**Hand-over after the visit to a roadside and grounds contractor**

They look after steep banks, ponds and yards, and two operators slipped last year. They want a radio-controlled tracked mower with a snow blade, so the same machine earns in winter and the operator stands clear. We expect to sell 600 a year. It sits in the middle of the market: price counts, but breakdowns on a bank count too.

**Mowing**
- Banks up to 35 degrees, in any direction
- Swath at least 450 mm; cutting height adjustable by radio from 20 to 130 mm
- Cutter speed 3,000 rpm, as on their present machines

**Snow**
- Fresh snow up to 250 mm deep, a path at least 900 mm wide, and no wheel or track left running in uncleared snow
- The edge must stand a push of 1,100 N, also on one corner
- Raised by radio to pass over a 120 mm kerb
- Comes off for the summer with hand tools

**Machine**
- At least 3 km/h
- Through gates of 1,200 mm; no longer than 1,700 mm with the blade on, for their trailer
- Under 650 mm high in work, to pass below guard rails and branches
- At most 220 kg, the limit of their loading ramps
- Six hours' work a day, with stops of a few minutes at most
- 24 V electrics, to suit their chargers, with 1,800 W available continuously
- Outdoors from -20 to 40 °C, in wet grass, spray, snow and dust

**Safety**
- A stop button on the machine, and loss of the radio signal, must each stop travel and knives.

Their own workshop does the servicing, with ordinary tools. Choice of processes and suppliers is open.

# The design

## What a 35 degree bank and a kerb ask for

I budget 180 kg. The pieces add up to an estimated 197 kg, so I size with that.

- **Climbing:** 197 × 9.81 × sin 35° = 1,100 N along the slope, the same as the blade's push.
- **Tipping:** I estimate the centre of mass at y 523, z 214 (y rearward from the front beam, z up from the floor).
- **Blade:** 1,100 N on the edge, at worst on a corner.
- **Energy:** 1.8 kW for 6 h is 10.8 kWh.

## Where the engine, knives and tracks go

| Choice | Taken | Weighed against it | Why that loses |
|---|---|---|---|
| Energy | petrol engine, generator, small battery | lead batteries alone | a 288 Wh battery weighs 6.5 kg, so 10.8 kWh weighs 244 kg |
| Cutter | deck between the tracks | deck ahead of them | it takes the place of the blade and adds up to 766 mm to the length |
| Engine | on the deck, knives on its crankshaft | on the frame | the knife drive would have to follow a 133 mm lift |
| Travel | two electric gearmotors | shafts or belts from the engine | these too must follow the lift; cables simply hang in loops |
| Track nose | raised idler with a roller at the ramp's foot | raised idler alone | ground contact would start at y 430: tips at atan(93/214) = 23° |

With the roller, contact starts at y 263 and the machine tips forward at atan(260/214) = 51°. I estimate 45° with deck and loaded blade fully up.

## Travel

The 14-tooth sprocket advances 14 × 60 = 840 mm a turn; at 70 rpm that is 3.5 km/h. Its pitch radius is 134 mm, so the bank needs 1,100/2 × 0.134 = 74 N m a side. Each gearmotor gives 92 N m rated and 180 N m peak. The rest goes into rolling resistance and skid turns. At 180 N m the 25 mm shaft's key carries 14.4 kN on 32 × 3 mm, or 150 MPa. The 6 N m spring brake acts through 43:1, giving about 258 N m at the sprocket, so a parked machine holds.

Each wheel and roller runs on two 6204 bearings. The whole weight on one wheel is 1.9 kN, against a static rating of about 6.5 kN for each bearing. Idler axles lie in slots, and M10 screws tension the track.

## Lifting an engine with the deck

Four 155 mm cranks, joined by tie rods and a cross bar, form a parallelogram that keeps the deck level. The cut runs from 17 to 150 mm. Deck, engine and generator weigh an estimated 48 kg. At the top, the worst point on level ground, the weight turns the cranks with 471 × 0.155 = 73 N m. The actuators act on a 58 mm lever, so each pushes 630 N of its rated 1,000 N. Nose down on a 35° bank, with the deck at its lowest, each pushes about 780 N.

## Knives that give way

Two swinging knives sweep 548 mm. Each pulls 0.18 kg × 0.215 m × (314 rad/s)² = 3.8 kN. A hardened bush, spigoted into the bar, takes this pull off the bolt. The knives are cranked down 12 mm, so the bolt heads run 2 mm above the cut.

A belt of ratio 112:63 turns the generator at 5,300 rpm. A folded tray shuts belt and pulleys off from the knives.

## A blade that comes off

The blade is 1,150 mm wide and stands about 300 mm high. At 1,050 mm it would cover the tracks, 1,042 mm over all, by only 4 mm each; the axle bolts would stand 11 mm outside it, and in a turn of 5 m radius 0.09 m of the inner track would run in uncleared snow. The cost is a harder twist from a corner push: 1,100 N × 0.575 m = 633 N m, against 578 N m. Its carrier is a 5 mm channel that slides over the front beam. Two upright bolts and one from the front hold it, through sleeves that keep the tube from crushing. The lower leg lets the channel take twist both ways.

With the edge fully down, 260 mm below the pivot, 1,100 N makes 286 N m. On a 101 mm lever the actuators hold 2,840 N together. The blade's weight, under 22 kg at about 0.3 m, adds some 640 N. Even one actuator alone would stay under its 4,000 N holding limit. While moving, the two share about 1,740 N each, of 2,000 N rated.

## Making 600 a year

This volume suits laser cutting, a press brake and welding better than press tools.

| Pieces | Material | Process and what it asks |
|---|---|---|
| Rails, beams, legs, horns | S235 tube | sawn, drilled, welded |
| Track beams, deck, carrier, cranks, lugs | S235 sheet and plate | laser, brake; bend reliefs; pivot holes reamed, after any welding |
| Blade with its ribs, arms and lugs | S355 | laser, blade rolled, welded |
| Scraping edge, sprockets | wear steel 450 HB | laser; edge ground |
| Wheels, idlers, rollers | ductile iron | cast with 2° draft, turned |
| Axles, hubs, pulleys | C45 | turned; hubs and pulleys broached |
| Knives, knife bushes | 42CrMo4 | knives laser-cut, bent and ground; bushes turned; both hardened |
| Pivot sleeves | phosphor bronze | turned |
| Box, lid, generator cover | DC01 | laser, brake |
| Flaps | EPDM | die cut |

Bought in: engine, generator, tracks, gearmotors, actuators, bearings, batteries, radio and electrics. Weldments are powder coated; most turned steel parts are zinc plated.

## Power, leads and stopping

Two 12 V, 24 Ah batteries sit in a box behind the engine, with foam seal, filtered vents and drain valves. Leads to the deck hang in loops with slack for the whole lift. Travel cables drop through glands in the box floor to plugs on the motors. Every actuator lead ends in a plug.

The stop button opens the contactor's coil circuit and releases a relay that grounds the ignition. Loss of signal does both too.

## Building and servicing it

1. Weld and coat the frame; fit wheels, gearmotors, sprockets and lift cranks.
2. Build the deck on a bench, with engine, generator, belt and knives.
3. Raise it from below, pin it to the cranks, then fit tie rods and actuators.
4. Lever on and tension the tracks; bolt on the box.
5. Slide on the carrier; fit the blade.

For a new belt, the knife bar, its hub, the belt tray and the generator cover come off, and the generator slides 15 mm forward. Ordinary tools do for servicing: spanners, a cross-head screwdriver, pliers and a lever for the tracks, and for wheel bearings also circlip pliers and a press. For summer, three carrier bolts and two plugs free the blade with its actuators.

## Check against the brief

| Target | Verdict |
|---|---|
| 35° banks | static tipping met, 45° at the estimated worst; grip (friction of 0.70 needed) is doubtful on wet grass and may call for spiked tracks; the engine's maker must confirm oil and fuel supply at 35°, or another engine is needed; both to be tested |
| Swath, cutting height | met: 548 mm; 17 to 150 mm |
| 3,000 rpm | met by the direct drive as long as knives and generator together take no more than the engine's 13 N m; heavy grass is open, see below |
| Path 900 mm wide, tracks cleared | width met: 1,150 mm; the tracks are covered in straight travel, by 54 mm each, and in turns from about 9 m radius, where, with the edge 0.94 m ahead of the tracks' middle, √(8.425² + 0.94²) = 8.48 m meets the track's edge. Tighter turns are missed: at 5 m radius, √(4.425² + 0.94²) − 4.479 = 0.045 m of the inner track runs in uncleared snow, and the gate leaves no room for a much wider blade. Will that do for the buyer? Snow that spills round the blade's ends is to be tested |
| 250 mm of snow | blade height met, at about 300 mm; pushing to be tested, as I expect only about 500 N of grip on snow |
| 1,100 N, also on a corner | square on, the actuators hold it; on a corner, how they share it and the weldments are to be tested |
| 120 mm kerb | the edge clears it, at 149 mm; climbing is to be tested. Coming down nose first is missed, as the raised blade leaves an approach angle of only atan(149/633) = 13°: the edge strikes the road at atan(269/893) = 17° of tilt, the roller only at asin(120/260) = 27°. Will backing down, still to be tested, do for the buyer, or must the blade get a new linkage with a much higher lift, its raised top still to be checked against the 650 mm limit? |
| Blade off with hand tools | met: three M8 bolts and two screwed plugs |
| 3 km/h | met at rated motor speed: 3.5 km/h |
| Gate, length, height | met: 1,150 mm, which leaves 25 mm a side; 1,528 mm with blade raised; 554 mm with deck raised |
| 220 kg | not shown yet: the 197 kg estimate leaves 23 kg for cables, fuel, oil, the missing clutch and the other parts still to be added; to be added up, then weighed |
| Six hours' work | to be tested; it only needs refuelling as long as the average draw stays under the generator's 70 A, and both travel motors at full rating take 84 A |
| 24 V, 1,800 W | met by rating: 28 V × 70 A = 1,960 W; the charging socket is for 5 A at most, so the buyer must say what their chargers give |
| -20 to 40 °C, wet and dust | to be tested |
| Stops | circuits provided for travel and engine, not yet for the knives' clutch; to be tested |
| Price | not costed |

**To change before release**
- There is no clutch or knife brake. The knives turn whenever the engine runs, also in snow, and coast down after a stop. That can maim anyone who steps up to the machine, so an electric clutch that brakes when its current is cut must go between engine pulley and knives, wired to the stop circuits; its room under the deck, weight and stopping time have to be worked out, and whether the engine's flywheel is heavy enough to start and idle without the knives. The model below has neither this clutch nor a higher lift for the blade, so it is not ready for release.

**Also to settle or add**
- The engine gives 13 N m × 314 rad/s = 4.1 kW for knives and generator together, so heavy grass on a steep climb will slow it. The knives' power has to be measured, and may call for a stronger engine.
- The blade neither angles nor trips on an obstacle. At their peak the motors could push 2 × 180 / 0.134 = 2,690 N. Grip limits this to about 0.8 × 197 × 9.81 = 1,550 N on dry asphalt, still over 1,100 N, and a blow at full speed can exceed it, so a spring trip must be added.
- The axle bolts run 39 mm inside the blade's ends, but in turns tighter than about 12 m radius they can drag in a snow bank. This hangs on the buyer's answer about tight turns.
- The actuators have no position feedback, so a pair can drift apart. One deck actuator might then have to push 2 × 630 = 1,260 N, over its rating, so feedback that keeps each pair in step must be added.

design.py (build123d, millimetres) builds the pieces and their assembly, and ends with product, the parts list, where each made piece names the folder of its shop programs. Its other words: bodies: what moves as one, the first standing still; joins: how the copies of a body hold; joints: a tree, each at 0 in the pose drawn; loops: pins that close a linkage; couples: gears, screws, belts and cables; rolls: how it runs on the floor; cables: drawn only; order: each copy with the way it comes from, and how far; show: about six seconds of the product at work; along: threaded on before the wire is fixed; yearly: how many are made in a year; spec: the ratings, loads, sizes and flows of such a product; drives: what moves each axis; tools: tool points with their payload. Part 1 of 5:

FILE: design.py
import functools
import math

from build123d import *


# x runs across (plus is the machine's left), y rearward from the front beam, z up from the floor.
SIDES = (1, -1)  # left, right
LINK_T = 6  # plate of all cranks, arms and ribs, and of most lugs
EDGE_BREAK = 0.3  # brushed onto blanks too long for the tumbler, and drawn where a hand meets them
CLEAR = {3: 3.4, 4: 4.5, 5: 5.5, 6: 6.6, 8: 9, 10: 11, 12: 13}  # clearance holes
PITCH = {3: 0.5, 4: 0.7, 5: 0.8, 6: 1, 8: 1.25, 10: 1.5, 12: 1.75}
TAP_DRILL = {8: 6.8, 10: 8.5, 12: 10.2}
WASHER_T = {8: 1.6, 10: 2, 12: 2.5}

# Frame
FRAME_TOP = 325
TUBE_R = 5
RAIL_X, RAIL_W, RAIL_H, RAIL_WALL = 323, 40, 50, 2.5
RAIL_END = 805
RAIL_VENT_Y, RAIL_VENT_D = 746, 8
RAIL_DRAIN_Y, RAIL_DRAIN_D = 700, 6
RAIL_IN, RAIL_OUT = RAIL_X - RAIL_W / 2, RAIL_X + RAIL_W / 2
RAIL_Z = FRAME_TOP - RAIL_H / 2
BEAM, BEAM_WALL = 40, 2.5
BEAM_Z = FRAME_TOP - BEAM / 2
HORN_STEP, HORN_MITRE, HORN_SEGMENTS = 34, 10, 3
LEG_W, LEG_D, LEG_WALL, LEG_FOOT, LEG_TOP = 25, 50, 2.5, 140, 320
CAP_T = 2  # closes the ends of horns and legs
LEG_YS = (360, 778)
BEARER_H, BEARER_WALL, BEARER_Y, BEARER_L = 20, 2, 720, 270
RAIL_SLEEVE_D, BOLT_SLEEVE_D, SLEEVE_WALL = 18, 14, 2.5  # welded in and ground flush, they keep M12 and M8 bolts from crushing the tubes

# Tracks: 148 x 60 x 40
TRACK_X, TRACK_W, TRACK_PITCH, TRACK_LINKS = 447, 148, 60, 40
AXLE_Z, WHEEL_R, CARCASS_R = 155, 120, 140  # road wheels
IDLER_Y, IDLER_RISE, IDLER_R, WHEEL_STEP = 160, 37, 70, 270  # the idler is raised, so the track climbs a ramp at its front
WHEEL_YS = (IDLER_Y + WHEEL_STEP, IDLER_Y + 2 * WHEEL_STEP)
ROLLER_Y, ROLLER_R = 263, 54  # at the ramp's foot, it holds the track on the ground well ahead of the engine
ROLLER_Z = AXLE_Z - WHEEL_R + ROLLER_R
TEETH = 14
PITCH_R = TEETH * TRACK_PITCH / 2 / math.pi
IDLER_PITCH_R, ROLLER_PITCH_R = PITCH_R - WHEEL_R + IDLER_R, PITCH_R - WHEEL_R + ROLLER_R
RAMP_STEP, RAMP_RISE = ROLLER_Y - IDLER_Y, AXLE_Z + IDLER_RISE - ROLLER_Z
RAMP_L = math.sqrt(RAMP_STEP ** 2 + RAMP_RISE ** 2 - (IDLER_R - ROLLER_R) ** 2)  # from the roller up to the idler
RAMP_SLOPE = math.atan2(RAMP_RISE, RAMP_STEP) - math.atan2(IDLER_R - ROLLER_R, RAMP_L)
CREST_L = math.sqrt(WHEEL_STEP ** 2 + IDLER_RISE ** 2 - (WHEEL_R - IDLER_R) ** 2)  # from the idler up to the first wheel's top
CREST_SLOPE = math.atan2(WHEEL_R - IDLER_R, CREST_L) - math.atan2(IDLER_RISE, WHEEL_STEP)
TRACK_NOSE = [(ROLLER_PITCH_R * RAMP_SLOPE, ROLLER_PITCH_R), (RAMP_L, 0), (IDLER_PITCH_R * (math.pi - RAMP_SLOPE - CREST_SLOPE), IDLER_PITCH_R),
              (CREST_L, 0), (PITCH_R * CREST_SLOPE, PITCH_R)]  # stretches of the pitch line: length, and radius or 0
SPROCKET_Y = ((TRACK_LINKS - TEETH / 2) * TRACK_PITCH - sum(length for length, _ in TRACK_NOSE) + ROLLER_Y + WHEEL_YS[0]) / 2
TRACK_PATH = [(math.pi * PITCH_R, PITCH_R), (SPROCKET_Y - ROLLER_Y, 0), *TRACK_NOSE, (SPROCKET_Y - WHEEL_YS[0], 0)]  # from the sprocket's top rearward
TRACK_SEAM = 25.8  # links from the sprocket's top to the seam that the mould leaves
TREAD = [(16, -1), (22, -13), (30, -13), (36, -5), (51, -5), (61, -15), (70, -15), (70, -8), (57, 3), (51, 4), (50, 15), (42, 15), (40, 4), (30, 0), (22, 6), (16, 6)]  # top of one lug
CHANNEL_W, CHANNEL_T, CHANNEL_R = 158, 4, 4
CHANNEL_TOP, CHANNEL_BOTTOM, CHANNEL_NOSE, CHANNEL_WEB, CHANNEL_END = 80, -22, -30, 40, 710  # from the idler, at the height of the wheels' axles
CHANNEL_IN = TRACK_X - CHANNEL_W / 2
CHANNEL_ROOM = CHANNEL_W - 2 * CHANNEL_T
WHEEL_SLOT_W, WHEEL_SLOT_L, IDLER_SLOT_L = 40, 200, 180
HANGER_GAP, HANGER_W, HANGER_BOSS_R = 56, 80, 20  # two plates under the web carry the roller
IDLER_TRAVEL = (-12, 20)  # forward to tighten the track, back to lift its horns over the idler
TENSION_ANGLE, TENSION_X, TENSION_SCREW_L = 35, 56, 130  # the screws slope down rearward, so heads and lock nuts stand below the walls, open to a spanner
TENSION_LUG_AT, TENSION_LUG_T, TENSION_LUG_BELOW, TENSION_LUG_ABOVE = 110, 10, 16, 45
RIM_W, RIM_T, WEB_T, WHEEL_HUB_D, WHEEL_HUB_L, WHEEL_DRAFT = 28, 5, 5, 62, 52, 2
BEARING_BORE, BEARING_D, BEARING_W, BEARING_RING = 20, 47, 14, 28.6  # 6204-2RS
BEARING_SEAT = BEARING_D - 0.02  # N7, for the ring that turns
AXLE_COLLAR_D, AXLE_COLLAR_L, AXLE_THREAD, AXLE_DRILLED, AXLE_PLAY = 26, 16, 24, 30, 0.02
AXLE_L = CHANNEL_ROOM - 0.6
BEARING_OUT = AXLE_COLLAR_L / 2 + BEARING_W
WHEEL_LIP_D, CIRCLIP_GROOVE_D, CIRCLIP_GROOVE_W, CIRCLIP_T = 42, 49.5, 1.85, 1.75  # DIN 472
SPACER_D, SPACER_BORE, SPACER_L = 26, 21, CHANNEL_ROOM / 2 - BEARING_OUT
ROLLER_AXLE_L, ROLLER_SPACER_L = HANGER_GAP - 0.6, HANGER_GAP / 2 - BEARING_OUT

# Travel drives
MOTOR_PLATE_H, MOTOR_PLATE_FLANGE, MOTOR_PLATE_R, MOTOR_PLATE_TAIL = 150, 42, 8, 75
MOTOR_X = CHANNEL_IN - LINK_T  # face of the gearmotor's flange
MOTOR_D, MOTOR_L, MOTOR_PILOT, MOTOR_NOSE, MOTOR_PCD = 120, 165, 70, 43, 100
SHAFT_D, KEY_W, KEY_H, KEY_SUNK, KEYWAY_TO = 25, 8, 7, 4, 15.8  # key to DIN 6885, on gearmotors and crankshaft
DRIVE_KEY_L, CUTTER_KEY_L = 40, 50
SPROCKET_T, SPROCKET_PCD, SPROCKET_TIP_R = 12, 74, 134
DRIVE_HUB_D, DRIVE_HUB_L, DRIVE_FLANGE_D, DRIVE_FLANGE_T = 42, 46, 90, 10
DRIVE_HUB_X = TRACK_X + SPROCKET_T / 2 - DRIVE_HUB_L
END_WASHER_D, END_WASHER_T = 40, 4

# Deck lift, for cutting heights of 17 to 150; points on a crank are (y, z) from its pivot
CRANK_YS, CRANK_X = (172, 472), 292
CRANK_ARM, CRANK_DROP = 155, 43
DECK_PIN = (CRANK_ARM * math.cos(math.radians(CRANK_DROP)), -CRANK_ARM * math.sin(math.radians(CRANK_DROP)))
TIE_PIN, PUSH_PIN, BAR_AT = (22, 82), (20, 58), (3, 117)
PIVOT_BOSS_R, PIN_BOSS_R, DECK_BOSS_R, BAR_BOSS_R = 20, 12, 16, 17
BAR_D, BAR_WALL, BAR_L = 20, 2.5, 684
PIVOT_HOLE, PIN_HOLE, DECK_PIN_HOLE = 18, 8.2, 12.2
SLEEVE_D, SLEEVE_BORE, SLEEVE_L, SLEEVE_FLANGE_D, SLEEVE_FLANGE_T = 17.9, 12.2, 7, 28, 7.5
CLEVIS_W, CLEVIS_SLOT, CLEVIS_L, CLEVIS_THREAD = 16, 32, 48, 14  # DIN 71752 G 8 x 32
TIE_D, TIE_THREAD = 8, 30
TIE_L = CRANK_YS[1] - CRANK_YS[0] - 2 * (CLEVIS_L - CLEVIS_THREAD)

# Actuators
EYE_D, FORK_GAP = 18, 20
FORK_X = (FORK_GAP + LINK_T) / 2  # middle of a lug from the actuator's axis
GEAR_CASE_W, GEAR_CASE_FROM, GEAR_CASE_TO = 36, 14, 36
CAN_D, CAN_OFFSET, CAN_COLLAR, CAN_END, BARREL_D, NOSE_L = 33, 36, 6, 106, 29, 12
DECK_BARREL_END, BLADE_BARREL_END = 138, 118
ACTUATOR_SOCKET_Z, ACTUATOR_SOCKET_ANGLE, ACTUATOR_PLUG_L, ACTUATOR_PLUG_THREAD = 26, 140, 24, 6  # M8 connector, IEC 61076-2-104
LEAD_CURL = 30  # radius of a deck actuator's lead at its plug: six diameters, and slack for the actuator's swing
DECK_CLOSED, DECK_STROKE, BLADE_CLOSED, BLADE_STROKE = 168, 63, 143, 40
DECK_ANCHOR = (382, 362)
DECK_ROD_END = (CRANK_YS[0] + PUSH_PIN[0], RAIL_Z + PUSH_PIN[1])
PUSH_SPACER_D, PUSH_SPACER_BORE = 14, 8.4
PUSH_SPACER_L = RAIL_X - FORK_GAP / 2 - CRANK_X - LINK_T / 2
BLADE_ACTUATOR_X, BLADE_ANCHOR, BLADE_ROD_END = 228, (-37, 339), (-203, 282)

# Deck; its points are taken from the crankshaft on its top face
CUTTER_Y, DECK_TOP = 410, 160
DECK_W, DECK_FRONT, DECK_REAR, DECK_T, DECK_R, DECK_SKIRT, DECK_LIP = 594, -378, 388, 3, 3, 110, 32  # the cuttings leave under a flap at the rear
DECK_LUG_X = CRANK_X - LINK_T - 1
FLAP_T, FLAP_H, STRIP_H, FLAP_BOLTS, FLAP_PITCH, FLAP_BOLT_Z, FLAP_SLIT = 4, 100, 28, 12, 50.5, -18, 62
ENGINE_PCD, ENGINE_HOLE, DOUBLER_D = 203, 90, 250
ENGINE_BOLT_XY = [(ENGINE_PCD / 2 * math.sin(math.radians(a)), -ENGINE_PCD / 2 * math.cos(math.radians(a))) for a in (60, 180, 300)]
GENERATOR_Y, GENERATOR_D, GENERATOR_H, GENERATOR_EAR, GENERATOR_SHAFT, GENERATOR_HOLE, BELT_TRAVEL = 226, 126, 125, 82, 17, 40, (-15, 20)
GENERATOR_KEY_W, GENERATOR_KEY_L, GENERATOR_KEYWAY_TO = 5, 20, 10.8
ENGINE_PULLEY_D, GENERATOR_PULLEY_D, PULLEY_TOP, PULLEY_L, PULLEY_RIM, PULLEY_BOSS_D = 112, 63, -14, 26, 16, 42  # pitch diameters
BELT_W, BELT_H, BELT_PITCH, GROOVE_DEPTH, ENGINE_GROOVE, GENERATOR_GROOVE = 9.7, 8, 2, 11, 38, 34  # section SPZ and its groove angles, ISO 4183
BELT_Z = PULLEY_TOP - PULLEY_L + PULLEY_RIM / 2
GUARD_W, GUARD_FRONT, GUARD_REAR, GUARD_FLOOR, GUARD_T, GUARD_R = 132, -133, 296, -56, 2, 2  # inside the tray that shuts the belt off from the knives
GUARD_FOOT, GUARD_HOLE, GUARD_BOLT_X = 28, 46, 50
GUARD_BOLT_XY = [(s * GUARD_BOLT_X, y) for y in (GUARD_FRONT - GUARD_FOOT / 2 - GUARD_T, GUARD_REAR + GUARD_FOOT / 2 + GUARD_T) for s in SIDES]
CUTTER_HUB_D, CUTTER_HUB_L, CUTTER_FLANGE_D, CUTTER_FLANGE_T, CUTTER_BOLT_X = 42, 42, 84, 10, 31
CUTTER_HUB_Z = PULLEY_TOP - PULLEY_L - CUTTER_HUB_L
CRANKSHAFT_END = -80
CUT_D, KNIFE_X, KNIFE_BAR_W = 550, 170, 56
KNIFE_W, KNIFE_T, KNIFE_BEVEL = 50, 4, 25
KNIFE_STEP, KNIFE_DROP, KNIFE_CRANK = 22, 12, 25  # cranked down, so that its bolt's head runs above the cut and inside the skirts
KNIFE_FLAT = KNIFE_STEP + KNIFE_DROP / math.tan(math.radians(KNIFE_CRANK))
KNIFE_HOLE, KNIFE_EDGE_FROM = 21, 54
WING_FROM, WING_Y, WING_L, WING_ANGLE, WING_R = 60, 10, 22, 25, 10
KNIFE_L = math.floor(math.sqrt((CUT_D / 2) ** 2 - (KNIFE_W / 2) ** 2) - KNIFE_X)
KNIFE_BUSH_D, KNIFE_BUSH_L, KNIFE_BUSH_FLANGE_D, KNIFE_BUSH_FLANGE_T, KNIFE_BUSH_BORE = 20.2, 4.5, 32, 3, 10.2
KNIFE_SEAT, KNIFE_SPIGOT_D, KNIFE_SPIGOT_L = 14, 13.95, 5  # the bush sits in a reamed hole of the bar, and keeps the knife's pull off the bolt
KNIFE_BAR_PILOT = 10.4  # close on the centre bolt, for balance
KNIFE_BAR_Z = CUTTER_HUB_Z - LINK_T
KNIFE_Z = KNIFE_BAR_Z - KNIFE_BUSH_L
COVER_W, COVER_FRONT, COVER_REAR, COVER_H, COVER_FOOT, THIN_T, THIN_R = 270, 155, 306, 214, 26, 1.5, 2
COVER_LIP = 18
COVER_BOLT_XY = [(s * (COVER_W / 2 + 15), y) for s in SIDES for y in (180, 280)]
REGULATOR, REGULATOR_AT, REGULATOR_FOOT_T, REGULATOR_BODY_H = (90, 200, 70), (-210, 205), 4, 26  # in the open, on the deck that the knives' draught cools
REGULATOR_FEET = [(0, s * (REGULATOR[1] / 2 - 8)) for s in SIDES]
REGULATOR_DC, REGULATOR_AC = [(x, 56) for x in (-28, -8)], [(x, 74) for x in (0, 16, 32)]  # its studs
RUN_RELAY_AT, RUN_RELAY_TAB, RUN_RELAY_REACH, RUN_RELAY_H = (116, 180), 1.5, 27, 36  # under the cover
THROTTLE_Y, THROTTLE_Z, THROTTLE_PITCH = 205, 180, 40
TRANSMITTER_AT = (19, 284)

# Blade carrier and blade; points are (y, z)
CARRIER_T, CARRIER_R, CARRIER_BOLT_X, CARRIER_BOLT_L = 5, 5, 176, 65
CARRIER_PLAY = 1  # between the beam and the carrier's lower leg
CARRIER_H = BEAM + CARRIER_PLAY + 2 * CARRIER_T
BLADE_PIVOT, ARM_X = (20, 254), 315
ARM_BRACKET_T, ARM_BRACKET_NECK = 10, 24  # the neck, ahead of the carrier, takes the blade's push round the beam
ARM_BRACKET_X = ARM_X - LINK_T / 2 - 0.5 - SLEEVE_FLANGE_T - ARM_BRACKET_T / 2
BLADE_W, BLADE_T, BLADE_R, BLADE_CENTRE, BLADE_CORNER, BLADE_RUN_OUT = 1150, 3, 300, (-516, 232), 90, 0.15
BLADE_UP, BLADE_DOWN, BLADE_LAND = 16, 36, 25  # degrees of roll above and below the centre; flat foot
EDGE_W, EDGE_BEVEL = 50, 35
EDGE_LAND = 1.5  # the bevel stops short of the face, so that the scraper neither chips nor cuts a hand
END_RIB_X, RIB_W, RIB_T, RIB_ANGLES = 482, 20, 6, (13.5, -33)

# Electrical box
BOX_W, BOX_REAR, BOX_TOP, BOX_T, BOX_R = 700, 1000, 506, 2, 2
BOX_FLOOR = FRAME_TOP - RAIL_H  # underside
BOX_IN = BOX_FLOOR + BOX_T
LID_KNEE, LID_SLOPE, BOX_RETURN, BOX_LIP = 882, 38, 20, 36
LID_EAVE = BOX_TOP - (BOX_REAR - LID_KNEE) * math.tan(math.radians(LID_SLOPE))
LID_TAB, LID_TAB_H, LID_TAB_SCREW = (812, 874), 30, (845, 487)
SEAL_W, SEAL_T, SEAL_GAP = 12, 4, 2.5  # the lid's foam seal, free and squeezed
LID_SCREW_XS, LID_SCREW_Z, CLINCH_HOLE = (-320, 0, 320), 297, 8.7
BOX_BOLT_XY = [(s * RAIL_X, y) for s in SIDES for y in (850, 955)]
LOOM_X, LOOM_Z, GROMMET_HOLE = 325, 415, 30
LOOM_HOLES = {"plus": (-4.5, 4.6, 8), "minus": (-4.5, -4.6, 8), "deck": (3.6, -4, 5), "blade": (3.6, 4, 5), "signal": (9, 0, 4)}  # in a grommet: outward, up, the lead's diameter
MOTOR_LEAD_X, MOTOR_LEAD_D, GLAND_D, GLAND_H = 280, 14, 25, 30
MOTOR_LEAD_XY = [(s * MOTOR_LEAD_X, 913) for s in SIDES]
DRAIN_D, DRAIN_XY = 8, [(s * 245, 913) for s in SIDES]
VENT_AT, VENT_D, FAN_SIZE, FAN_T, FAN_PITCH, GRILLE = (900, 385), 86, 92, 25, 82.5, 100
VENT_FLANGE_T, VENT_T, MAT, MAT_T = 3, 10, 72, 3  # louvres and filter mat
# inside the box
BATTERY, BATTERY_X, POST_X, POST_Y = (181, 77, 170), 90.5, 68, 23
PAD_L, PAD_W, PAD_T, PAD_FITTED = 150, 25, 8, 5.5
BATTERY_Y = RAIL_END + BOX_T + PAD_FITTED + BATTERY[1] / 2
STOP_L, STOP_H, STOP_FOOT, WALL_PAD_Z = 300, 14, 16, 380
STRAP_W, STRAP_T, STRAP_Y, STRAP_FOOT, STRAP_BOLT_X = 35, 3, 834, 30, 204
STRAP_X, STRAP_H = BATTERY[0] + PAD_FITTED, BATTERY[2] + PAD_FITTED
CLIP_BORE, CLIP_T, CLIP_REACH = 12, 1.5, 16
CONTROLLER, CONTROLLER_AT, CONTROLLER_FEET = (180, 76, 46), (125, 950), [(x, y) for x in (-80, 80) for y in (-28, 28)]
TERMINAL_AT, TERMINAL_FEET, TERMINAL_X, TERMINAL_YS = (-4, 946), [(0, -30), (0, 30)], 11, range(-30, 31, 12)
CONTACTOR_AT, CONTACTOR_FEET, CONTACTOR_H = (-64, 950), [(-18, 0), (18, 0)], 60
SOLENOID_AT, SOLENOID_FEET = (262, 868), [(-24, 0), (24, 0)]
BREAKER, BREAKER_ATS, BREAKER_STUD = (48, 74, 30), [(-173, 950), (-121, 950)], 22  # battery, charge
SMALL_BREAKER, SMALL_BREAKER_ATS, SMALL_BREAKER_STUD = (20, 44, 16), [(-210, 953), (-210, 905)], 9  # control, actuators
BREAKER_FEET, SMALL_BREAKER_FEET, STUD_L = [(-15, -28), (15, 28)], [(0, -16), (0, 16)], 12
RECEIVER_AT = (265, 828)
LID_SOCKET_AT, LID_SOCKET_FEET, LID_SOCKET_H, LID_PLUG_X, LID_PLUG_H = (266, 968), [(-24, 0), (24, 0)], 20, 12, 24
BOARD, BOARD_T, BOARD_HOLES, STANDOFF_L = (80, 62), 1.6, [(x, y) for x in (-35, 35) for y in (-26, 26)], 10
BOARD_ATS = [(-262, 858), (-262, 962)]
BOARD_PLUGS, PLUG_H = {"supply": (-18, -24), "left": (4, 24), "right": (-18, 24), "signal": (22, -24)}, 9
# on the lid's slope: x, and the way down the slope
STOP_AT = (-262, 48)
CHARGE_AT, SWITCH_AT, RESET_AT, LAMP_AT, METER_AT, AERIAL_AT = (-190, 85), (-120, 85), (-50, 85), (20, 85), (120, 85), (250, 85)
STOP_HOLE, BUTTON_HOLE, LAMP_HOLE, METER_HOLE = 22.5, 19.4, 16.4, (58, 28)  # with room for the powder coat
PANEL_SEAL_T, PANEL_SEAL_FITTED, PANEL_GROOVE_W = 1, 0.8, 1.25  # the O-ring under each fitting's head, and the meter's gasket

UP, DOWN, FORWARD, BACK = (0, 0, 1), (0, 0, -1), (0, -1, 0), (0, 1, 0)
BASE = (Align.CENTER, Align.CENTER, Align.MIN)


def polar(r, degrees, centre=(0, 0)):
    return centre[0] + r * math.cos(math.radians(degrees)), centre[1] + r * math.sin(math.radians(degrees))


def less(a, b):
    return tuple(p - q for p, q in zip(a, b))


def feet(at, holes):
    return [(at[0] + x, at[1] + y) for x, y in holes]


def place(x, y, z, way=UP, across=None):
    """The place whose own z points along way."""
    return Plane((x, y, z), x_dir=across, z_dir=way).location


def wrap(*circles):
    """The outline drawn anticlockwise round circles (x, y, r). r = 0 is a corner, and a negative r a hollow."""
    normals = []
    for (x0, y0, r0), (x1, y1, r1) in zip(circles, circles[1:] + circles[:1]):
        normals.append(math.degrees(math.atan2(y1 - y0, x1 - x0) - math.acos((r0 - r1) / math.hypot(x1 - x0, y1 - y0))))
    edges = []
    for k, (x, y, r) in enumerate(circles):
        come, leave, (x1, y1, r1) = normals[k - 1], normals[k], circles[(k + 1) % len(circles)]
        if r:
            turn = (leave - come) % 360 if r > 0 else -((come - leave) % 360)
            edges.append(Edge.make_three_point_arc(*[polar(r, come + turn * f, (x, y)) for f in (0, 0.5, 1)]))
        edges.append(Edge.make_line(polar(r, leave, (x, y)), polar(r1, leave, (x1, y1))))
    return Face(Wire(edges))


def folded(points, t, r):
    """The section of a folded sheet. points run along one face, the metal lies to their left, and r is the inside radius."""
    ways = [math.degrees(math.atan2(b[1] - a[1], b[0] - a[0])) for a, b in zip(points, points[1:])]
    near, far = [(*points[0], 0)], [(*polar(t, ways[0] + 90, points[0]), 0)]
    for p, a, b in zip(points[1:], ways, ways[1:]):
        turn = (b - a + 180) % 360 - 180
        radius = r + t if turn > 0 else -r
        centre = polar(radius / math.cos(math.radians(turn / 2)), a + turn / 2 + 90, p)
        near.append((*centre, radius))
        far.append((*centre, t - radius))
    return wrap(*near, (*points[-1], 0), (*polar(t, ways[-1] + 90, points[-1]), 0), *far[::-1])


def cut_edges(sheet):
    """The outline of a flat or folded sheet, on both of its sides."""
    faces, edges = sheet.faces().sort_by(SortBy.AREA), []
    for _ in SIDES:
        side = [faces.pop()]
        for face in side:
            for edge in face.outer_wire().edges():
                bends = [f for f in faces if edge in f.edges() and f.normal_at(edge @ 0.5).dot(face.normal_at(edge @ 0.5)) > 0.999]
                side += [faces.pop(faces.index(f)) for f in bends]
        rim = [edge for face in side for edge in face.outer_wire().edges()]
        edges += [edge for edge in rim if rim.count(edge) == 1]
    return edges


def tube_section(w, h, wall, r=TUBE_R):
    with BuildSketch() as section:
        RectangleRounded(w, h, r)
        RectangleRounded(w - 2 * wall, h - 2 * wall, r - wall, mode=Mode.SUBTRACT)
    return section.sketch


def half_section(points):
    """Half the section of a round piece, from (radius, z) points, to revolve about z."""
    return Face(Wire.make_polygon([(r, 0, z) for r, z in points]))


def block(xs, ys, zs, r=0, along=None):
    """A box between two x, y and z, with all edges, or those along one axis, rounded."""
    box = Solid.make_box(xs[1] - xs[0], ys[1] - ys[0], zs[1] - zs[0], Plane((xs[0], ys[0], zs[0])))
    return box.fillet(r, box.edges().filter_by(along) if along else box.edges()) if r else box


def peg(at, way, d, length):
    return Solid.make_cylinder(d / 2, length, Plane(at, z_dir=way))


# ---------------------------------------------------------------- frame


def make_rail():
    with BuildPart() as rail:
        extrude(Plane.XZ.offset(-BEAM) * tube_section(RAIL_W, RAIL_H, RAIL_WALL), amount=BEAM - RAIL_END)
        with BuildSketch(Plane.YZ):
            with Locations(*[(y, 0) for y in CRANK_YS]):
                Circle(RAIL_SLEEVE_D / 2 + 0.1)
        extrude(amount=RAIL_W, both=True, mode=Mode.SUBTRACT)
        with Locations((0, RAIL_VENT_Y, RAIL_H / 2)):
            Hole(RAIL_VENT_D / 2, RAIL_WALL)
        with Locations(place(0, RAIL_DRAIN_Y, -RAIL_H / 2, DOWN)):
            Hole(RAIL_DRAIN_D / 2, RAIL_WALL)
    return rail.part


def crush_sleeve(d, length):
    with BuildPart() as sleeve:
        with BuildSketch():
            Circle(d / 2)
            Circle(d / 2 - SLEEVE_WALL, mode=Mode.SUBTRACT)
        extrude(amount=length / 2, both=True)
    return sleeve.part


def make_rail_sleeve():
    return crush_sleeve(RAIL_SLEEVE_D, RAIL_W)


def make_beam_sleeve():
    return crush_sleeve(BOLT_SLEEVE_D, BEAM)


def make_bearer_sleeve():
    return crush_sleeve(BOLT_SLEEVE_D, BEARER_H)


def make_front_beam():
    with BuildPart() as beam:
        extrude(Plane.YZ * tube_section(BEAM, BEAM, BEAM_WALL), amount=RAIL_OUT, both=True)
        with Locations(*[(s * CARRIER_BOLT_X, 0) for s in SIDES], Plane.XZ.location):
            Hole(BOLT_SLEEVE_D / 2 + 0.1)
    return beam.part


def make_rear_beam():
    with BuildPart() as beam:
        extrude(Plane.YZ * tube_section(BEAM, BEAM, BEAM_WALL), amount=RAIL_IN, both=True)
        Hole(2.5)  # vent and drain
    return beam.part


def make_horn_segment():
    with BuildPart() as segment:
        extrude(Plane.YZ * tube_section(BEAM, BEAM, BEAM_WALL), amount=HORN_STEP, both=True)
        for s in SIDES:
            split(bisect_by=Plane((s * HORN_STEP / 2, 0, 0), z_dir=(*polar(s, s * HORN_MITRE), 0)), keep=Keep.BOTTOM)
    return segment.part


def make_leg():
    with BuildPart() as leg:
        extrude(tube_section(LEG_W, LEG_D, LEG_WALL), amount=LEG_TOP)
        split(bisect_by=Plane((-LEG_W / 2, 0, LEG_TOP - LEG_FOOT), z_dir=(1, 0, 1)), keep=Keep.BOTTOM)
    return leg.part


def tube_cap(w, h):
    with BuildPart() as cap:
        with BuildSketch():
            RectangleRounded(w - 2, h - 2, TUBE_R)
        extrude(amount=CAP_T)
    return cap.part


def make_horn_cap():
    return tube_cap(BEAM, BEAM)


def make_leg_cap():
    return tube_cap(LEG_D, round(LEG_W * math.sqrt(2)))


def make_box_bearer():
    with BuildPart() as bearer:
        extrude(Plane.XZ * tube_section(RAIL_W, BEARER_H, BEARER_WALL, 2 * BEARER_WALL), amount=-BEARER_L)
        with Locations(*[(0, y - BEARER_Y) for x, y in BOX_BOLT_XY if x > 0]):
            Hole(BOLT_SLEEVE_D / 2 + 0.1)
    return bearer.part


def make_track_beam(brushed=True):
    half, shoulder = CHANNEL_W / 2, CHANNEL_TOP - CHANNEL_T - CHANNEL_R
    with BuildPart() as beam:
        section = folded([(half, CHANNEL_BOTTOM), (half, CHANNEL_TOP), (-half, CHANNEL_TOP), (-half, CHANNEL_BOTTOM)], CHANNEL_T, CHANNEL_R)
        extrude(Plane.XZ.offset(-CHANNEL_WEB) * section, amount=CHANNEL_END - CHANNEL_WEB, dir=BACK)
        with BuildSketch(Plane.YZ.offset(half - CHANNEL_T), Plane.YZ.offset(-half)):  # the walls run on to carry the idler
            add(wrap((CHANNEL_WEB, CHANNEL_BOTTOM, 0), (CHANNEL_WEB, shoulder, 0), (CHANNEL_NOSE + 18, IDLER_RISE, 18), (0, CHANNEL_BOTTOM + 12, 12)))
        extrude(amount=CHANNEL_T)
        with BuildSketch(Plane.XY.offset(CHANNEL_TOP)):  # the wheels stand through the web
            RectangleRounded(WHEEL_SLOT_W, IDLER_SLOT_L, 6)
            with Locations((0, WHEEL_STEP), (0, 2 * WHEEL_STEP)):
                RectangleRounded(WHEEL_SLOT_W, WHEEL_SLOT_L, 6)
        extrude(amount=-CHANNEL_T, mode=Mode.SUBTRACT)
        with BuildSketch(Plane.YZ):
            with Locations(polar(sum(IDLER_TRAVEL) / 2, -TENSION_ANGLE, (0, IDLER_RISE))):
                SlotCenterToCenter(IDLER_TRAVEL[1] - IDLER_TRAVEL[0], CLEAR[12], rotation=-TENSION_ANGLE)
            with Locations((WHEEL_STEP, 0), (2 * WHEEL_STEP, 0)):
                Circle(CLEAR[12] / 2)
        extrude(amount=CHANNEL_W, both=True, mode=Mode.SUBTRACT)
        if brushed:
            chamfer(cut_edges(beam.part), EDGE_BREAK)
    return beam.part


def make_roller_hanger():
    """Its origin is the roller's axis."""
    top = AXLE_Z + CHANNEL_TOP - CHANNEL_T - ROLLER_Z
    with BuildPart() as hanger:
        with BuildSketch(Plane.YZ):
            add(wrap((0, 0, HANGER_BOSS_R), (HANGER_W / 2, top, 0), (-HANGER_W / 2, top, 0)))
            Circle(CLEAR[12] / 2, mode=Mode.SUBTRACT)
        extrude(amount=LINK_T / 2, both=True)
    return hanger.part


def make_tension_lug():
    """It bridges from the beam's wall, at -x, to the roller's hanger."""
    wall, hanger, corner = TENSION_X - CHANNEL_ROOM / 2, TENSION_X - HANGER_GAP / 2 - LINK_T, 12
    with BuildPart() as lug:
        with BuildSketch():
            add(wrap((wall + corner, corner - TENSION_LUG_BELOW, corner), (hanger, -TENSION_LUG_BELOW, 0), (hanger, TENSION_LUG_ABOVE, 0), (wall, TENSION_LUG_ABOVE, 0)))
            Circle(10 / 2, mode=Mode.SUBTRACT)  # M10
        extrude(amount=TENSION_LUG_T / 2, both=True)
    return lug.part


def make_motor_plate():
    """z is the motor's axis, outward; x runs along the machine."""
    half, front = MOTOR_PLATE_H / 2, LEG_YS[1] + LEG_D / 2 - SPROCKET_Y
    with BuildPart() as plate:
        section = folded([(half, LINK_T - MOTOR_PLATE_FLANGE), (half, LINK_T), (-half, LINK_T), (-half, LINK_T - MOTOR_PLATE_FLANGE)], LINK_T, MOTOR_PLATE_R)
        extrude(Plane.YZ.offset(front) * section, amount=MOTOR_PLATE_TAIL - front, dir=(1, 0, 0))
        Hole(MOTOR_PILOT / 2 + 0.3)
        with PolarLocations(MOTOR_PCD / 2, 4, 45):
            Hole(CLEAR[8] / 2)
    return plate.part


def make_anchor_lug():
    foot = FRAME_TOP - DECK_ANCHOR[1]
    with BuildPart() as lug:
        with BuildSketch(Plane.YZ):
            add(wrap((-PIN_BOSS_R, foot, 0), (42, foot, 0), (42, foot + 6, 0), (0, 0, PIN_BOSS_R)))
            Circle(PIN_HOLE / 2, mode=Mode.SUBTRACT)
        extrude(amount=LINK_T / 2, both=True)
    return lug.part


# ---------------------------------------------------------------- running gear


def wheel_outline(radius, hub_stock=0, rim_stock=0):
    """Half of the cast section, from the axis out; the hub's faces and the tread may carry stock."""
    lean, hub, rim, web = math.tan(math.radians(WHEEL_DRAFT)), WHEEL_HUB_L / 2 + hub_stock, RIM_W / 2, WEB_T / 2
    inside, outside = radius - RIM_T, radius + rim_stock
    upper = [(outside, rim), (inside + (rim - web) * lean, rim), (inside, web), (WHEEL_HUB_D / 2, web), (WHEEL_HUB_D / 2 - (hub - web) * lean, hub), (0, hub)]
    with BuildSketch(Plane.XZ) as outline:
        Polygon(*[(r, -z) for r, z in upper[::-1]], *([(outside + rim * lean, 0)] if rim_stock else []), *upper, align=None)
        fillet([v for v in outline.vertices() if abs(abs(v.Y) - web) < 1e-6], 4)
    return outline.sketch


def make_wheel(radius=WHEEL_R):
    end, seat, groove = WHEEL_HUB_L / 2, BEARING_SEAT / 2, CIRCLIP_GROOVE_D / 2
    bore = [(0, -end), (WHEEL_LIP_D / 2, -end), (WHEEL_LIP_D / 2, -BEARING_OUT), (seat, -BEARING_OUT), (seat, BEARING_OUT), (groove, BEARING_OUT),
            (groove, BEARING_OUT + CIRCLIP_GROOVE_W), (seat, BEARING_OUT + CIRCLIP_GROOVE_W), (seat, end - 0.5), (seat + 0.5, end), (0, end)]
    with BuildPart() as wheel:
        revolve(wheel_outline(radius), Axis.Z)
        revolve(half_section(bore), Axis.Z, mode=Mode.SUBTRACT)  # both bearings go in from one side
    return wheel.part


def make_idler():
    return make_wheel(IDLER_R)


def make_roller():
    return make_wheel(ROLLER_R)


def make_axle(length=AXLE_L):
    seat, collar, end = (BEARING_BORE - AXLE_PLAY) / 2, AXLE_COLLAR_L / 2, length / 2
    upper = [(AXLE_COLLAR_D / 2, collar), (seat, collar), (seat, end - 1), (seat - 1, end), (0, end)]
    with BuildPart() as axle:
        revolve(half_section([(r, -z) for r, z in upper[::-1]] + upper), Axis.Z)
        with Locations(place(0, 0, end), place(0, 0, -end, DOWN)):
            Hole(12 / 2, AXLE_THREAD)  # M12
            Hole(TAP_DRILL[12] / 2, AXLE_DRILLED)
    return axle.part


def make_roller_axle():
    return make_axle(ROLLER_AXLE_L)


def make_axle_spacer(length=SPACER_L):
    with BuildPart() as spacer:
        with BuildSketch():
            Circle(SPACER_D / 2)
            Circle(SPACER_BORE / 2, mode=Mode.SUBTRACT)
        extrude(amount=length)
    return spacer.part


def make_roller_spacer():
    return make_axle_spacer(ROLLER_SPACER_L)


def make_sprocket():
    step, root = 360 / TEETH, WHEEL_R - 0.3
    with BuildPart() as sprocket:
        with BuildSketch():
            Circle(root)
            with PolarLocations(0, TEETH, 90):
                add(wrap((root - 4, -12, 0), (SPROCKET_TIP_R - 4, -3, 4), (SPROCKET_TIP_R - 4, 3, 4), (root - 4, 12, 0)))
            for k in range(3):  # windows let snow and grass out
                SlotArc(Edge.make_circle(80, start_angle=120 * k + step, end_angle=120 * k + step + 70), 46, mode=Mode.SUBTRACT)
            Circle(DRIVE_HUB_D / 2 + 0.25, mode=Mode.SUBTRACT)
            with PolarLocations(SPROCKET_PCD / 2, 4, 45):
                Circle(CLEAR[8] / 2, mode=Mode.SUBTRACT)
        extrude(amount=SPROCKET_T)
    return sprocket.part


def keyed_bore(d, key, to):
    with BuildSketch() as bore:
        Circle(d / 2)
        Rectangle(to, key, align=(Align.MIN, Align.CENTER))
    return bore.sketch


def make_sprocket_hub():
    hub, flange, seat = DRIVE_HUB_D / 2, DRIVE_FLANGE_D / 2, DRIVE_HUB_L - SPROCKET_T
    outline = [(0, 0), (hub, 0), (hub, seat - DRIVE_FLANGE_T), (flange, seat - DRIVE_FLANGE_T), (flange, seat), (hub, seat), (hub, DRIVE_HUB_L - 1), (hub - 1, DRIVE_HUB_L), (0, DRIVE_HUB_L)]
    with BuildPart() as part:
        revolve(half_section(outline), Axis.Z)
        extrude(keyed_bore(SHAFT_D, KEY_W, KEYWAY_TO), amount=DRIVE_HUB_L, mode=Mode.SUBTRACT)
        revolve(half_section([(0, 0), (SHAFT_D / 2 + 0.5, 0), (SHAFT_D / 2, 0.5), (0, 0.5)]), Axis.Z, mode=Mode.SUBTRACT)
        with PolarLocations(SPROCKET_PCD / 2, 4, 45):
            Hole(8 / 2)  # M8
    return part.part


# ---------------------------------------------------------------- deck lift


def make_front_crank():
    with BuildPart() as crank:
        with BuildSketch(Plane.YZ):
            add(wrap((0, 0, PIVOT_BOSS_R), (*DECK_PIN, DECK_BOSS_R), (42, 8, -18), (*PUSH_PIN, PIN_BOSS_R + 1), (*TIE_PIN, PIN_BOSS_R), (*BAR_AT, BAR_BOSS_R)))
            for at, d in (((0, 0), PIVOT_HOLE), (DECK_PIN, DECK_PIN_HOLE), (PUSH_PIN, PIN_HOLE), (TIE_PIN, PIN_HOLE), (BAR_AT, BAR_D + 0.3)):
                with Locations(at):
                    Circle(d / 2, mode=Mode.SUBTRACT)
        extrude(amount=LINK_T / 2, both=True)
    return crank.part


def make_rear_crank():
    with BuildPart() as crank:
        with BuildSketch(Plane.YZ):
            add(wrap((0, 0, PIVOT_BOSS_R), (*DECK_PIN, DECK_BOSS_R), (42, 8, -18), (*TIE_PIN, PIN_BOSS_R)))
            for at, d in (((0, 0), PIVOT_HOLE), (DECK_PIN, DECK_PIN_HOLE), (TIE_PIN, PIN_HOLE)):
                with Locations(at):
                    Circle(d / 2, mode=Mode.SUBTRACT)
        extrude(amount=LINK_T / 2, both=True)
    return crank.part


def make_lift_ear():
    with BuildPart() as ear:
        with BuildSketch(Plane.YZ):
            add(wrap((*BAR_AT, BAR_BOSS_R), (PUSH_PIN[0] - 14, PUSH_PIN[1], PIN_BOSS_R), (*PUSH_PIN, PIN_BOSS_R)))
            for at, d in ((PUSH_PIN, PIN_HOLE), (BAR_AT, BAR_D + 0.3)):
                with Locations(at):
                    Circle(d / 2, mode=Mode.SUBTRACT)
        extrude(amount=LINK_T / 2, both=True)
    return ear.part


def make_cross_bar():
    with BuildPart() as bar:
        with BuildSketch(Plane.YZ):
            Circle(BAR_D / 2)
            Circle(BAR_D / 2 - BAR_WALL, mode=Mode.SUBTRACT)
        extrude(amount=BAR_L / 2, both=True)
    return bar.part


def top_hat(d, length, flange_d, flange_t, bore):
    """Half the section of a flanged sleeve that stands on its flange."""
    top = flange_t + length
    return half_section([(bore / 2, 0), (flange_d / 2, 0), (flange_d / 2, flange_t), (d / 2, flange_t), (d / 2, top - 0.4), (d / 2 - 0.4, top), (bore / 2, top)])


def make_pivot_sleeve():
    with BuildPart() as sleeve:
        revolve(top_hat(SLEEVE_D, SLEEVE_L, SLEEVE_FLANGE_D, SLEEVE_FLANGE_T, SLEEVE_BORE), Axis.Z)
    return sleeve.part


def make_push_spacer():
    with BuildPart() as spacer:
        with BuildSketch():
            Circle(PUSH_SPACER_D / 2)
            Circle(PUSH_SPACER_BORE / 2, mode=Mode.SUBTRACT)
        extrude(amount=PUSH_SPACER_L)
    return spacer.part


def make_tie_rod():
    with BuildPart() as rod:
        Cylinder(TIE_D / 2, TIE_L, align=BASE)  # M8 at both ends
        chamfer(rod.edges().filter_by(GeomType.CIRCLE), 0.6)
    return rod.part


# ---------------------------------------------------------------- deck and cutter


def flap_bolt_xs():
    return [(k - (FLAP_BOLTS - 1) / 2) * FLAP_PITCH for k in range(FLAP_BOLTS)]


def make_deck(brushed=True):
    half, relief = DECK_W / 2, DECK_T + DECK_R + 2
    with BuildPart() as deck:
        across = folded([(half, -DECK_SKIRT), (half, 0), (-half, 0), (-half, -DECK_SKIRT)], DECK_T, DECK_R)
        extrude(Plane.XZ.offset(-DECK_FRONT) * across, amount=DECK_REAR - DECK_FRONT, dir=BACK)
        along = folded([(DECK_REAR, -DECK_LIP), (DECK_REAR, 0), (DECK_FRONT, 0), (DECK_FRONT, -DECK_LIP)], DECK_T, DECK_R)
        with Locations(*[(0, y) for y in (DECK_FRONT, DECK_REAR)]):  # bend reliefs
            Box(DECK_W, 2 * relief, 2 * relief, mode=Mode.SUBTRACT)
        extrude(Plane.YZ * along, amount=half - relief, both=True)
        with BuildSketch(Plane.XZ.offset(-DECK_FRONT), Plane.XZ.offset(DECK_T - DECK_REAR)):  # the lips run on to close the corners
            with Locations((0, -DECK_LIP)):
                Rectangle(DECK_W - 2 * DECK_T - 1, DECK_LIP - relief, align=(Align.CENTER, Align.MIN))
        extrude(amount=-DECK_T)
        with BuildSketch():
            Circle(ENGINE_HOLE / 2)
            with Locations(*ENGINE_BOLT_XY):
                Circle(CLEAR[8] / 2)
            with Locations(*COVER_BOLT_XY, *feet(REGULATOR_AT, REGULATOR_FEET)):
                Circle(CLEAR[6] / 2)
            with Locations(*GUARD_BOLT_XY):
                Circle(CLINCH_HOLE / 2)
            with Locations((0, GENERATOR_Y + sum(BELT_TRAVEL) / 2)):  # the generator slides forward to take its belt before the cover goes on, and back to tighten it
                SlotCenterToCenter(BELT_TRAVEL[1] - BELT_TRAVEL[0], GENERATOR_HOLE, rotation=90)
                with GridLocations(2 * GENERATOR_EAR, 0, 2, 1):
                    SlotCenterToCenter(BELT_TRAVEL[1] - BELT_TRAVEL[0], CLEAR[8], rotation=90)
        extrude(amount=-DECK_T, mode=Mode.SUBTRACT)
        with BuildSketch(Plane.XZ.offset(-DECK_FRONT), Plane.XZ.offset(DECK_T - DECK_REAR)):
            with Locations(*[(x, FLAP_BOLT_Z) for x in flap_bolt_xs()]):
                Circle(CLEAR[6] / 2)
        extrude(amount=-DECK_T, mode=Mode.SUBTRACT)
        if brushed:
            chamfer(cut_edges(deck.part), EDGE_BREAK)
    return deck.part


def make_doubler():
    with BuildPart() as doubler:
        with BuildSketch():
            Circle(DOUBLER_D / 2)
            Circle(ENGINE_HOLE / 2, mode=Mode.SUBTRACT)
            with Locations(*ENGINE_BOLT_XY):
                Circle(CLEAR[8] / 2, mode=Mode.SUBTRACT)
        extrude(amount=DECK_T)
    return doubler.part


def make_belt_guard():
    half, top, relief = GUARD_W / 2, -DECK_T, GUARD_R + 2
    with BuildPart() as guard:
        along = folded([(GUARD_REAR + GUARD_FOOT, top), (GUARD_REAR, top), (GUARD_REAR, GUARD_FLOOR), (GUARD_FRONT, GUARD_FLOOR), (GUARD_FRONT, top), (GUARD_FRONT - GUARD_FOOT, top)], GUARD_T, GUARD_R)
        extrude(Plane.YZ * along, amount=half - 0.5, both=True)
        with Locations(*[(s * half, (GUARD_FRONT + GUARD_REAR) / 2, GUARD_FLOOR) for s in SIDES]):  # room for the sides' bends, and their reliefs
            Box(2 * relief, GUARD_REAR - GUARD_FRONT + 2 * relief, 2 * relief, mode=Mode.SUBTRACT)
        across = folded([(half, top - 0.5), (half, GUARD_FLOOR), (-half, GUARD_FLOOR), (-half, top - 0.5)], GUARD_T, GUARD_R)
        extrude(Plane.XZ.offset(-GUARD_FRONT - relief) * across, amount=GUARD_REAR - GUARD_FRONT - 2 * relief, dir=BACK)
        with BuildSketch(Plane.YZ.offset(half), Plane.YZ.offset(-half - GUARD_T)):  # the sides run on to close the corners
            with Locations(((GUARD_FRONT + GUARD_REAR) / 2, top - 0.5)):
                Rectangle(GUARD_REAR - GUARD_FRONT + 2 * GUARD_T, top - 0.5 - GUARD_FLOOR - relief, align=(Align.CENTER, Align.MAX))
        extrude(amount=GUARD_T)
        with Locations((0, 0, top)):  # the sides step down under the doubler
            Box(2 * GUARD_W, 2 * math.ceil(math.sqrt((DOUBLER_D / 2) ** 2 - half ** 2) + 2), 2 * DECK_T + 1, mode=Mode.SUBTRACT)
        Hole(GUARD_HOLE / 2)
        with Locations(*GUARD_BOLT_XY):
            Hole(CLEAR[6] / 2)
    return guard.part


def make_deck_lug():
    foot = DECK_TOP - RAIL_Z - DECK_PIN[1]
    with BuildPart() as lug:
        with BuildSketch(Plane.YZ):
            add(wrap((-32, foot, 0), (32, foot, 0), (32, foot + 6, 0), (0, 0, DECK_BOSS_R), (-32, foot + 6, 0)))
            Circle(DECK_PIN_HOLE / 2, mode=Mode.SUBTRACT)
        extrude(amount=LINK_T / 2, both=True)
    return lug.part


def make_flap():
    with BuildPart() as flap:
        with BuildSketch(Plane.XZ):
            with Locations((0, STRIP_H / 2 - FLAP_H / 2)):
                RectangleRounded(DECK_W, FLAP_H, 3)
            with Locations(*[(x, 0) for x in flap_bolt_xs()]):
                Circle(CLEAR[6] / 2, mode=Mode.SUBTRACT)
            with Locations((0, STRIP_H / 2 - FLAP_H)):
                with GridLocations(2 * FLAP_PITCH, 0, FLAP_BOLTS // 2 - 1, 1):
                    SlotOverall(2 * FLAP_SLIT, FLAP_T, rotation=90, mode=Mode.SUBTRACT)
        extrude(amount=FLAP_T)
    return flap.part


def make_clamp_strip(brushed=True):
    with BuildPart() as strip:
        with BuildSketch(Plane.XZ):
            RectangleRounded(DECK_W, STRIP_H, 2)
            with Locations(*[(x, 0) for x in flap_bolt_xs()]):
                Circle(CLEAR[6] / 2, mode=Mode.SUBTRACT)
        extrude(amount=DECK_T)
        if brushed:
            chamfer(cut_edges(strip.part), EDGE_BREAK)
    return strip.part


def groove_half_width(depth, angle):
    return BELT_W / 2 - depth * math.tan(math.radians(angle / 2))


def pulley_outline(pitch_d, bore, angle):
    rim, middle, boss = pitch_d / 2 + BELT_PITCH, PULLEY_RIM / 2, PULLEY_BOSS_D / 2
    wide, narrow, root = BELT_W / 2, groove_half_width(GROOVE_DEPTH, angle), rim - GROOVE_DEPTH
    return half_section([(bore / 2, 0), (rim, 0), (rim, middle - wide), (root, middle - narrow), (root, middle + narrow), (rim, middle + wide),
                         (rim, PULLEY_RIM), (boss, PULLEY_RIM), (boss, PULLEY_L), (bore / 2 + 0.5, PULLEY_L), (bore / 2, PULLEY_L - 0.5)])


def make_engine_pulley():
    with BuildPart() as pulley:
        revolve(pulley_outline(ENGINE_PULLEY_D, SHAFT_D, ENGINE_GROOVE), Axis.Z)
        extrude(keyed_bore(SHAFT_D, KEY_W, KEYWAY_TO), amount=PULLEY_L, mode=Mode.SUBTRACT)
    return pulley.part


def make_generator_pulley():
    with BuildPart() as pulley:
        revolve(pulley_outline(GENERATOR_PULLEY_D, GENERATOR_SHAFT, GENERATOR_GROOVE), Axis.Z)
        extrude(keyed_bore(GENERATOR_SHAFT, GENERATOR_KEY_W, GENERATOR_KEYWAY_TO), amount=PULLEY_L, mode=Mode.SUBTRACT)
    return pulley.part


def make_cutter_hub():
    hub, flange, bore = CUTTER_HUB_D / 2, CUTTER_FLANGE_D / 2, SHAFT_D / 2
    outline = [(bore, 0), (flange, 0), (flange, CUTTER_FLANGE_T), (hub, CUTTER_FLANGE_T), (hub, CUTTER_HUB_L), (bore + 0.5, CUTTER_HUB_L), (bore, CUTTER_HUB_L - 0.5)]
    with BuildPart() as part:
        revolve(half_section(outline), Axis.Z)
        extrude(keyed_bore(SHAFT_D, KEY_W, KEYWAY_TO), amount=CUTTER_HUB_L, mode=Mode.SUBTRACT)
        with PolarLocations(CUTTER_BOLT_X, 2):
            Hole(8 / 2)  # M8
    return part.part

def make_knife_bar(brushed=True):
    with BuildPart() as bar:
        with BuildSketch():
            SlotCenterToCenter(2 * KNIFE_X, KNIFE_BAR_W)
            Circle(KNIFE_BAR_PILOT / 2, mode=Mode.SUBTRACT)
            with PolarLocations(KNIFE_X, 2):
                Circle(KNIFE_SEAT / 2, mode=Mode.SUBTRACT)
            with PolarLocations(CUTTER_BOLT_X, 2):
                Circle(CLEAR[8] / 2, mode=Mode.SUBTRACT)
        extrude(amount=LINK_T)
        if brushed:
            chamfer(cut_edges(bar.part), EDGE_BREAK)
    return bar.part


def knife_blank():
    """The knife before its edge is ground. It cuts toward -y."""
    half, heel = KNIFE_W / 2, WING_Y - WING_R / 2
    with BuildPart() as knife:
        crank = folded([(-half, KNIFE_DROP), (KNIFE_STEP, KNIFE_DROP), (KNIFE_FLAT, 0), (KNIFE_L, 0)], KNIFE_T, WING_R)
        extrude(Plane.XZ * crank, amount=half, both=True)
        with BuildSketch():
            add(wrap((0, 0, half), (KNIFE_L, -half, 0), (KNIFE_L, heel, 0), (KNIFE_EDGE_FROM + 4, heel + 4, -4), (KNIFE_EDGE_FROM, half, 0)))
            Circle(KNIFE_HOLE / 2, mode=Mode.SUBTRACT)
        extrude(amount=KNIFE_DROP + KNIFE_T, mode=Mode.INTERSECT)
        wing = folded([(heel, 0), (WING_Y, 0), polar(WING_L, WING_ANGLE, (WING_Y, 0))], KNIFE_T, WING_R)
        extrude(Plane.YZ.offset(WING_FROM) * wing, amount=KNIFE_L - WING_FROM, dir=(1, 0, 0))
    return knife.part


def make_knife():
    half = KNIFE_W / 2
    with BuildPart() as knife:
        add(knife_blank())
        with BuildSketch(Plane.YZ.offset(KNIFE_EDGE_FROM)):
            Polygon((-half, 0), (KNIFE_T / math.tan(math.radians(KNIFE_BEVEL)) - half, KNIFE_T), (-half, KNIFE_T), align=None)
        extrude(amount=KNIFE_L, dir=(1, 0, 0), mode=Mode.SUBTRACT)
    return knife.part


def make_knife_bush():
    with BuildPart() as bush:
        revolve(top_hat(KNIFE_SPIGOT_D, KNIFE_BUSH_L + KNIFE_SPIGOT_L, KNIFE_BUSH_FLANGE_D, KNIFE_BUSH_FLANGE_T, KNIFE_BUSH_BORE), Axis.Z)
        revolve(top_hat(KNIFE_BUSH_D, KNIFE_BUSH_L, KNIFE_BUSH_FLANGE_D, KNIFE_BUSH_FLANGE_T, KNIFE_BUSH_BORE), Axis.Z)  # the knife swings on this shoulder
    return bush.part


def make_generator_cover():
    half, relief = COVER_W / 2, THIN_T + THIN_R + 1.5
    with BuildPart() as cover:
        hat = folded([(half + COVER_FOOT, THIN_T), (half, THIN_T), (half, COVER_H), (-half, COVER_H), (-half, THIN_T), (-half - COVER_FOOT, THIN_T)], THIN_T, THIN_R)
        extrude(Plane.XZ.offset(-COVER_FRONT - relief) * hat, amount=COVER_REAR - COVER_FRONT - 2 * relief, dir=BACK)
        ends = folded([(COVER_REAR, COVER_H - COVER_LIP), (COVER_REAR, COVER_H), (COVER_FRONT, COVER_H), (COVER_FRONT, 2)], THIN_T, THIN_R)
        extrude(Plane.YZ * ends, amount=half - relief, both=True)
        with Locations(*COVER_BOLT_XY, RUN_RELAY_AT):
            Hole(CLEAR[6] / 2)
        with BuildSketch(Plane.XZ.offset(-COVER_FRONT)):  # air for the generator
            with Locations(*[(s * x, COVER_H - 34) for s in SIDES for x in range(70, 125, 12)]):
                SlotOverall(34, 5, rotation=90)
        extrude(amount=-THIN_T, mode=Mode.SUBTRACT)
        with BuildSketch(Plane.YZ.offset(-half)):
            with Locations((THROTTLE_Y, THROTTLE_Z)):
                with GridLocations(THROTTLE_PITCH, 0, 2, 1):
                    Circle(CLEAR[4] / 2)
        extrude(amount=THIN_T, mode=Mode.SUBTRACT)
    return cover.part


# ---------------------------------------------------------------- blade


def make_carrier(brushed=True):
    """A channel that slides over the front beam and takes the blade's twist both ways. Its origin is the beam's axis."""
    toe, face = BEAM / 2 - 3, BEAM / 2 + CARRIER_T
    with BuildPart() as carrier:
        extrude(Plane.YZ * folded([(toe, face), (-face, face), (-face, face - CARRIER_H), (toe, face - CARRIER_H)], CARRIER_T, CARRIER_R), amount=RAIL_OUT, both=True)
        with Locations(*[(s * CARRIER_BOLT_X, 0) for s in SIDES], Plane.XZ.location):
            Hole(CLEAR[8] / 2)
        if brushed:
            chamfer(cut_edges(carrier.part), EDGE_BREAK)
    return carrier.part


def make_carrier_lug():
    front, top = less((-CARRIER_T, FRAME_TOP + CARRIER_T), BLADE_ANCHOR)
    with BuildPart() as lug:
        with BuildSketch(Plane.YZ):
            add(wrap((0, 0, PIN_BOSS_R), (front - 6, top - 28, 0), (front, top - 28, 0), (front, top, 0), (front + 36, top, 0), (front + 36, top + 6, 0), (front + 4, top + 12, 8)))
            Circle(PIN_HOLE / 2, mode=Mode.SUBTRACT)
        extrude(amount=LINK_T / 2, both=True)
    return lug.part


def make_arm_bracket():
    front, under = less((-CARRIER_T, FRAME_TOP + CARRIER_T - CARRIER_H), BLADE_PIVOT)
    nose = front - ARM_BRACKET_NECK
    with BuildPart() as bracket:
        with BuildSketch(Plane.YZ):
            add(wrap((0, 0, PIVOT_BOSS_R - 1), (PIVOT_BOSS_R - 3, under, 0), (front, under, 0), (front, under + 41, 0), (nose + 6, under + 29, 6), (nose + 10, under - 3, 10)))
            Circle(CLEAR[12] / 2, mode=Mode.SUBTRACT)
        extrude(amount=ARM_BRACKET_T / 2, both=True)
    return bracket.part


def blade_corner(side, distance):
    """The scrap of a top corner, as the roll's axis sees it on an upright plane at that distance."""
    corner = [polar(BLADE_CORNER + BLADE_RUN_OUT, a, (BLADE_W / 2 - BLADE_CORNER, BLADE_R * math.radians(BLADE_UP) - BLADE_CORNER)) for a in range(0, 91, 10)]
    points = [(side * x, distance, distance * math.tan(run / BLADE_R)) for x, run in corner]
    far, high = side * (BLADE_W / 2 + 20), points[-1][2] + 20
    scrap = [points[-1], (points[-1][0], distance, high), (far, distance, high), (far, distance, points[0][2]), points[0]]
    return Wire([Edge.make_spline(points, parameters=list(range(len(points)))), *[Edge.make_line(a, b) for a, b in zip(scrap, scrap[1:])]])


def make_blade():
    """Its origin is the axis of its roll."""
    front, back = BLADE_R, BLADE_R + BLADE_T
    with BuildPart() as blade:
        with BuildSketch(Plane.YZ):
            with BuildLine():
                for r in (front, back):
                    CenterArc((0, 0), r, -BLADE_DOWN, BLADE_DOWN + BLADE_UP)
                Line(polar(front, BLADE_UP), polar(back, BLADE_UP))
                heel = [polar(r, -BLADE_DOWN) for r in (front, back)]
                Polyline(heel[0], *[polar(BLADE_LAND, -BLADE_DOWN - 90, p) for p in heel], heel[1])
            make_face()
        extrude(amount=BLADE_W / 2, both=True)
        for s in SIDES:
            add(Solid.make_loft([blade_corner(s, d) for d in (front - 30, back + 10)], ruled=True), mode=Mode.SUBTRACT)
    return blade.part


def make_blade_edge():
    """It lies on its back, with the scraping edge toward -y."""
    with BuildPart() as edge:
        with BuildSketch(Plane.YZ):
            Polygon((0, 0), (0, LINK_T), (-EDGE_W, LINK_T), (-EDGE_W, LINK_T - EDGE_LAND), ((LINK_T - EDGE_LAND) / math.tan(math.radians(EDGE_BEVEL)) - EDGE_W, 0), align=None)
        extrude(amount=BLADE_W / 2, both=True)
        chamfer(edge.edges().filter_by(Plane.XY).filter_by(lambda e: e.center().Z > LINK_T / 2 or e.center().Y > -EDGE_W / 2), EDGE_BREAK)
    return edge.part


def make_end_rib():
    back, foot, top = BLADE_R + BLADE_T, 0.5 - BLADE_DOWN, RIB_ANGLES[0] + 1.5
    with BuildPart() as rib:
        with BuildSketch(Plane.YZ):
            with BuildLine():
                for r in (back, back + RIB_W):
                    CenterArc((0, 0), r, foot, top - foot)
                for a in (foot, top):
                    Line(polar(back, a), polar(back + RIB_W, a))
            make_face()
        extrude(amount=LINK_T / 2, both=True)
    return rib.part


def make_long_rib(brushed=True):
    with BuildPart() as rib:
        with BuildSketch():
            Rectangle(2 * END_RIB_X - LINK_T, RIB_W, align=(Align.CENTER, Align.MIN))
        extrude(amount=RIB_T / 2, both=True)
        if brushed:
            chamfer(cut_edges(rib.part), EDGE_BREAK)
    return rib.part
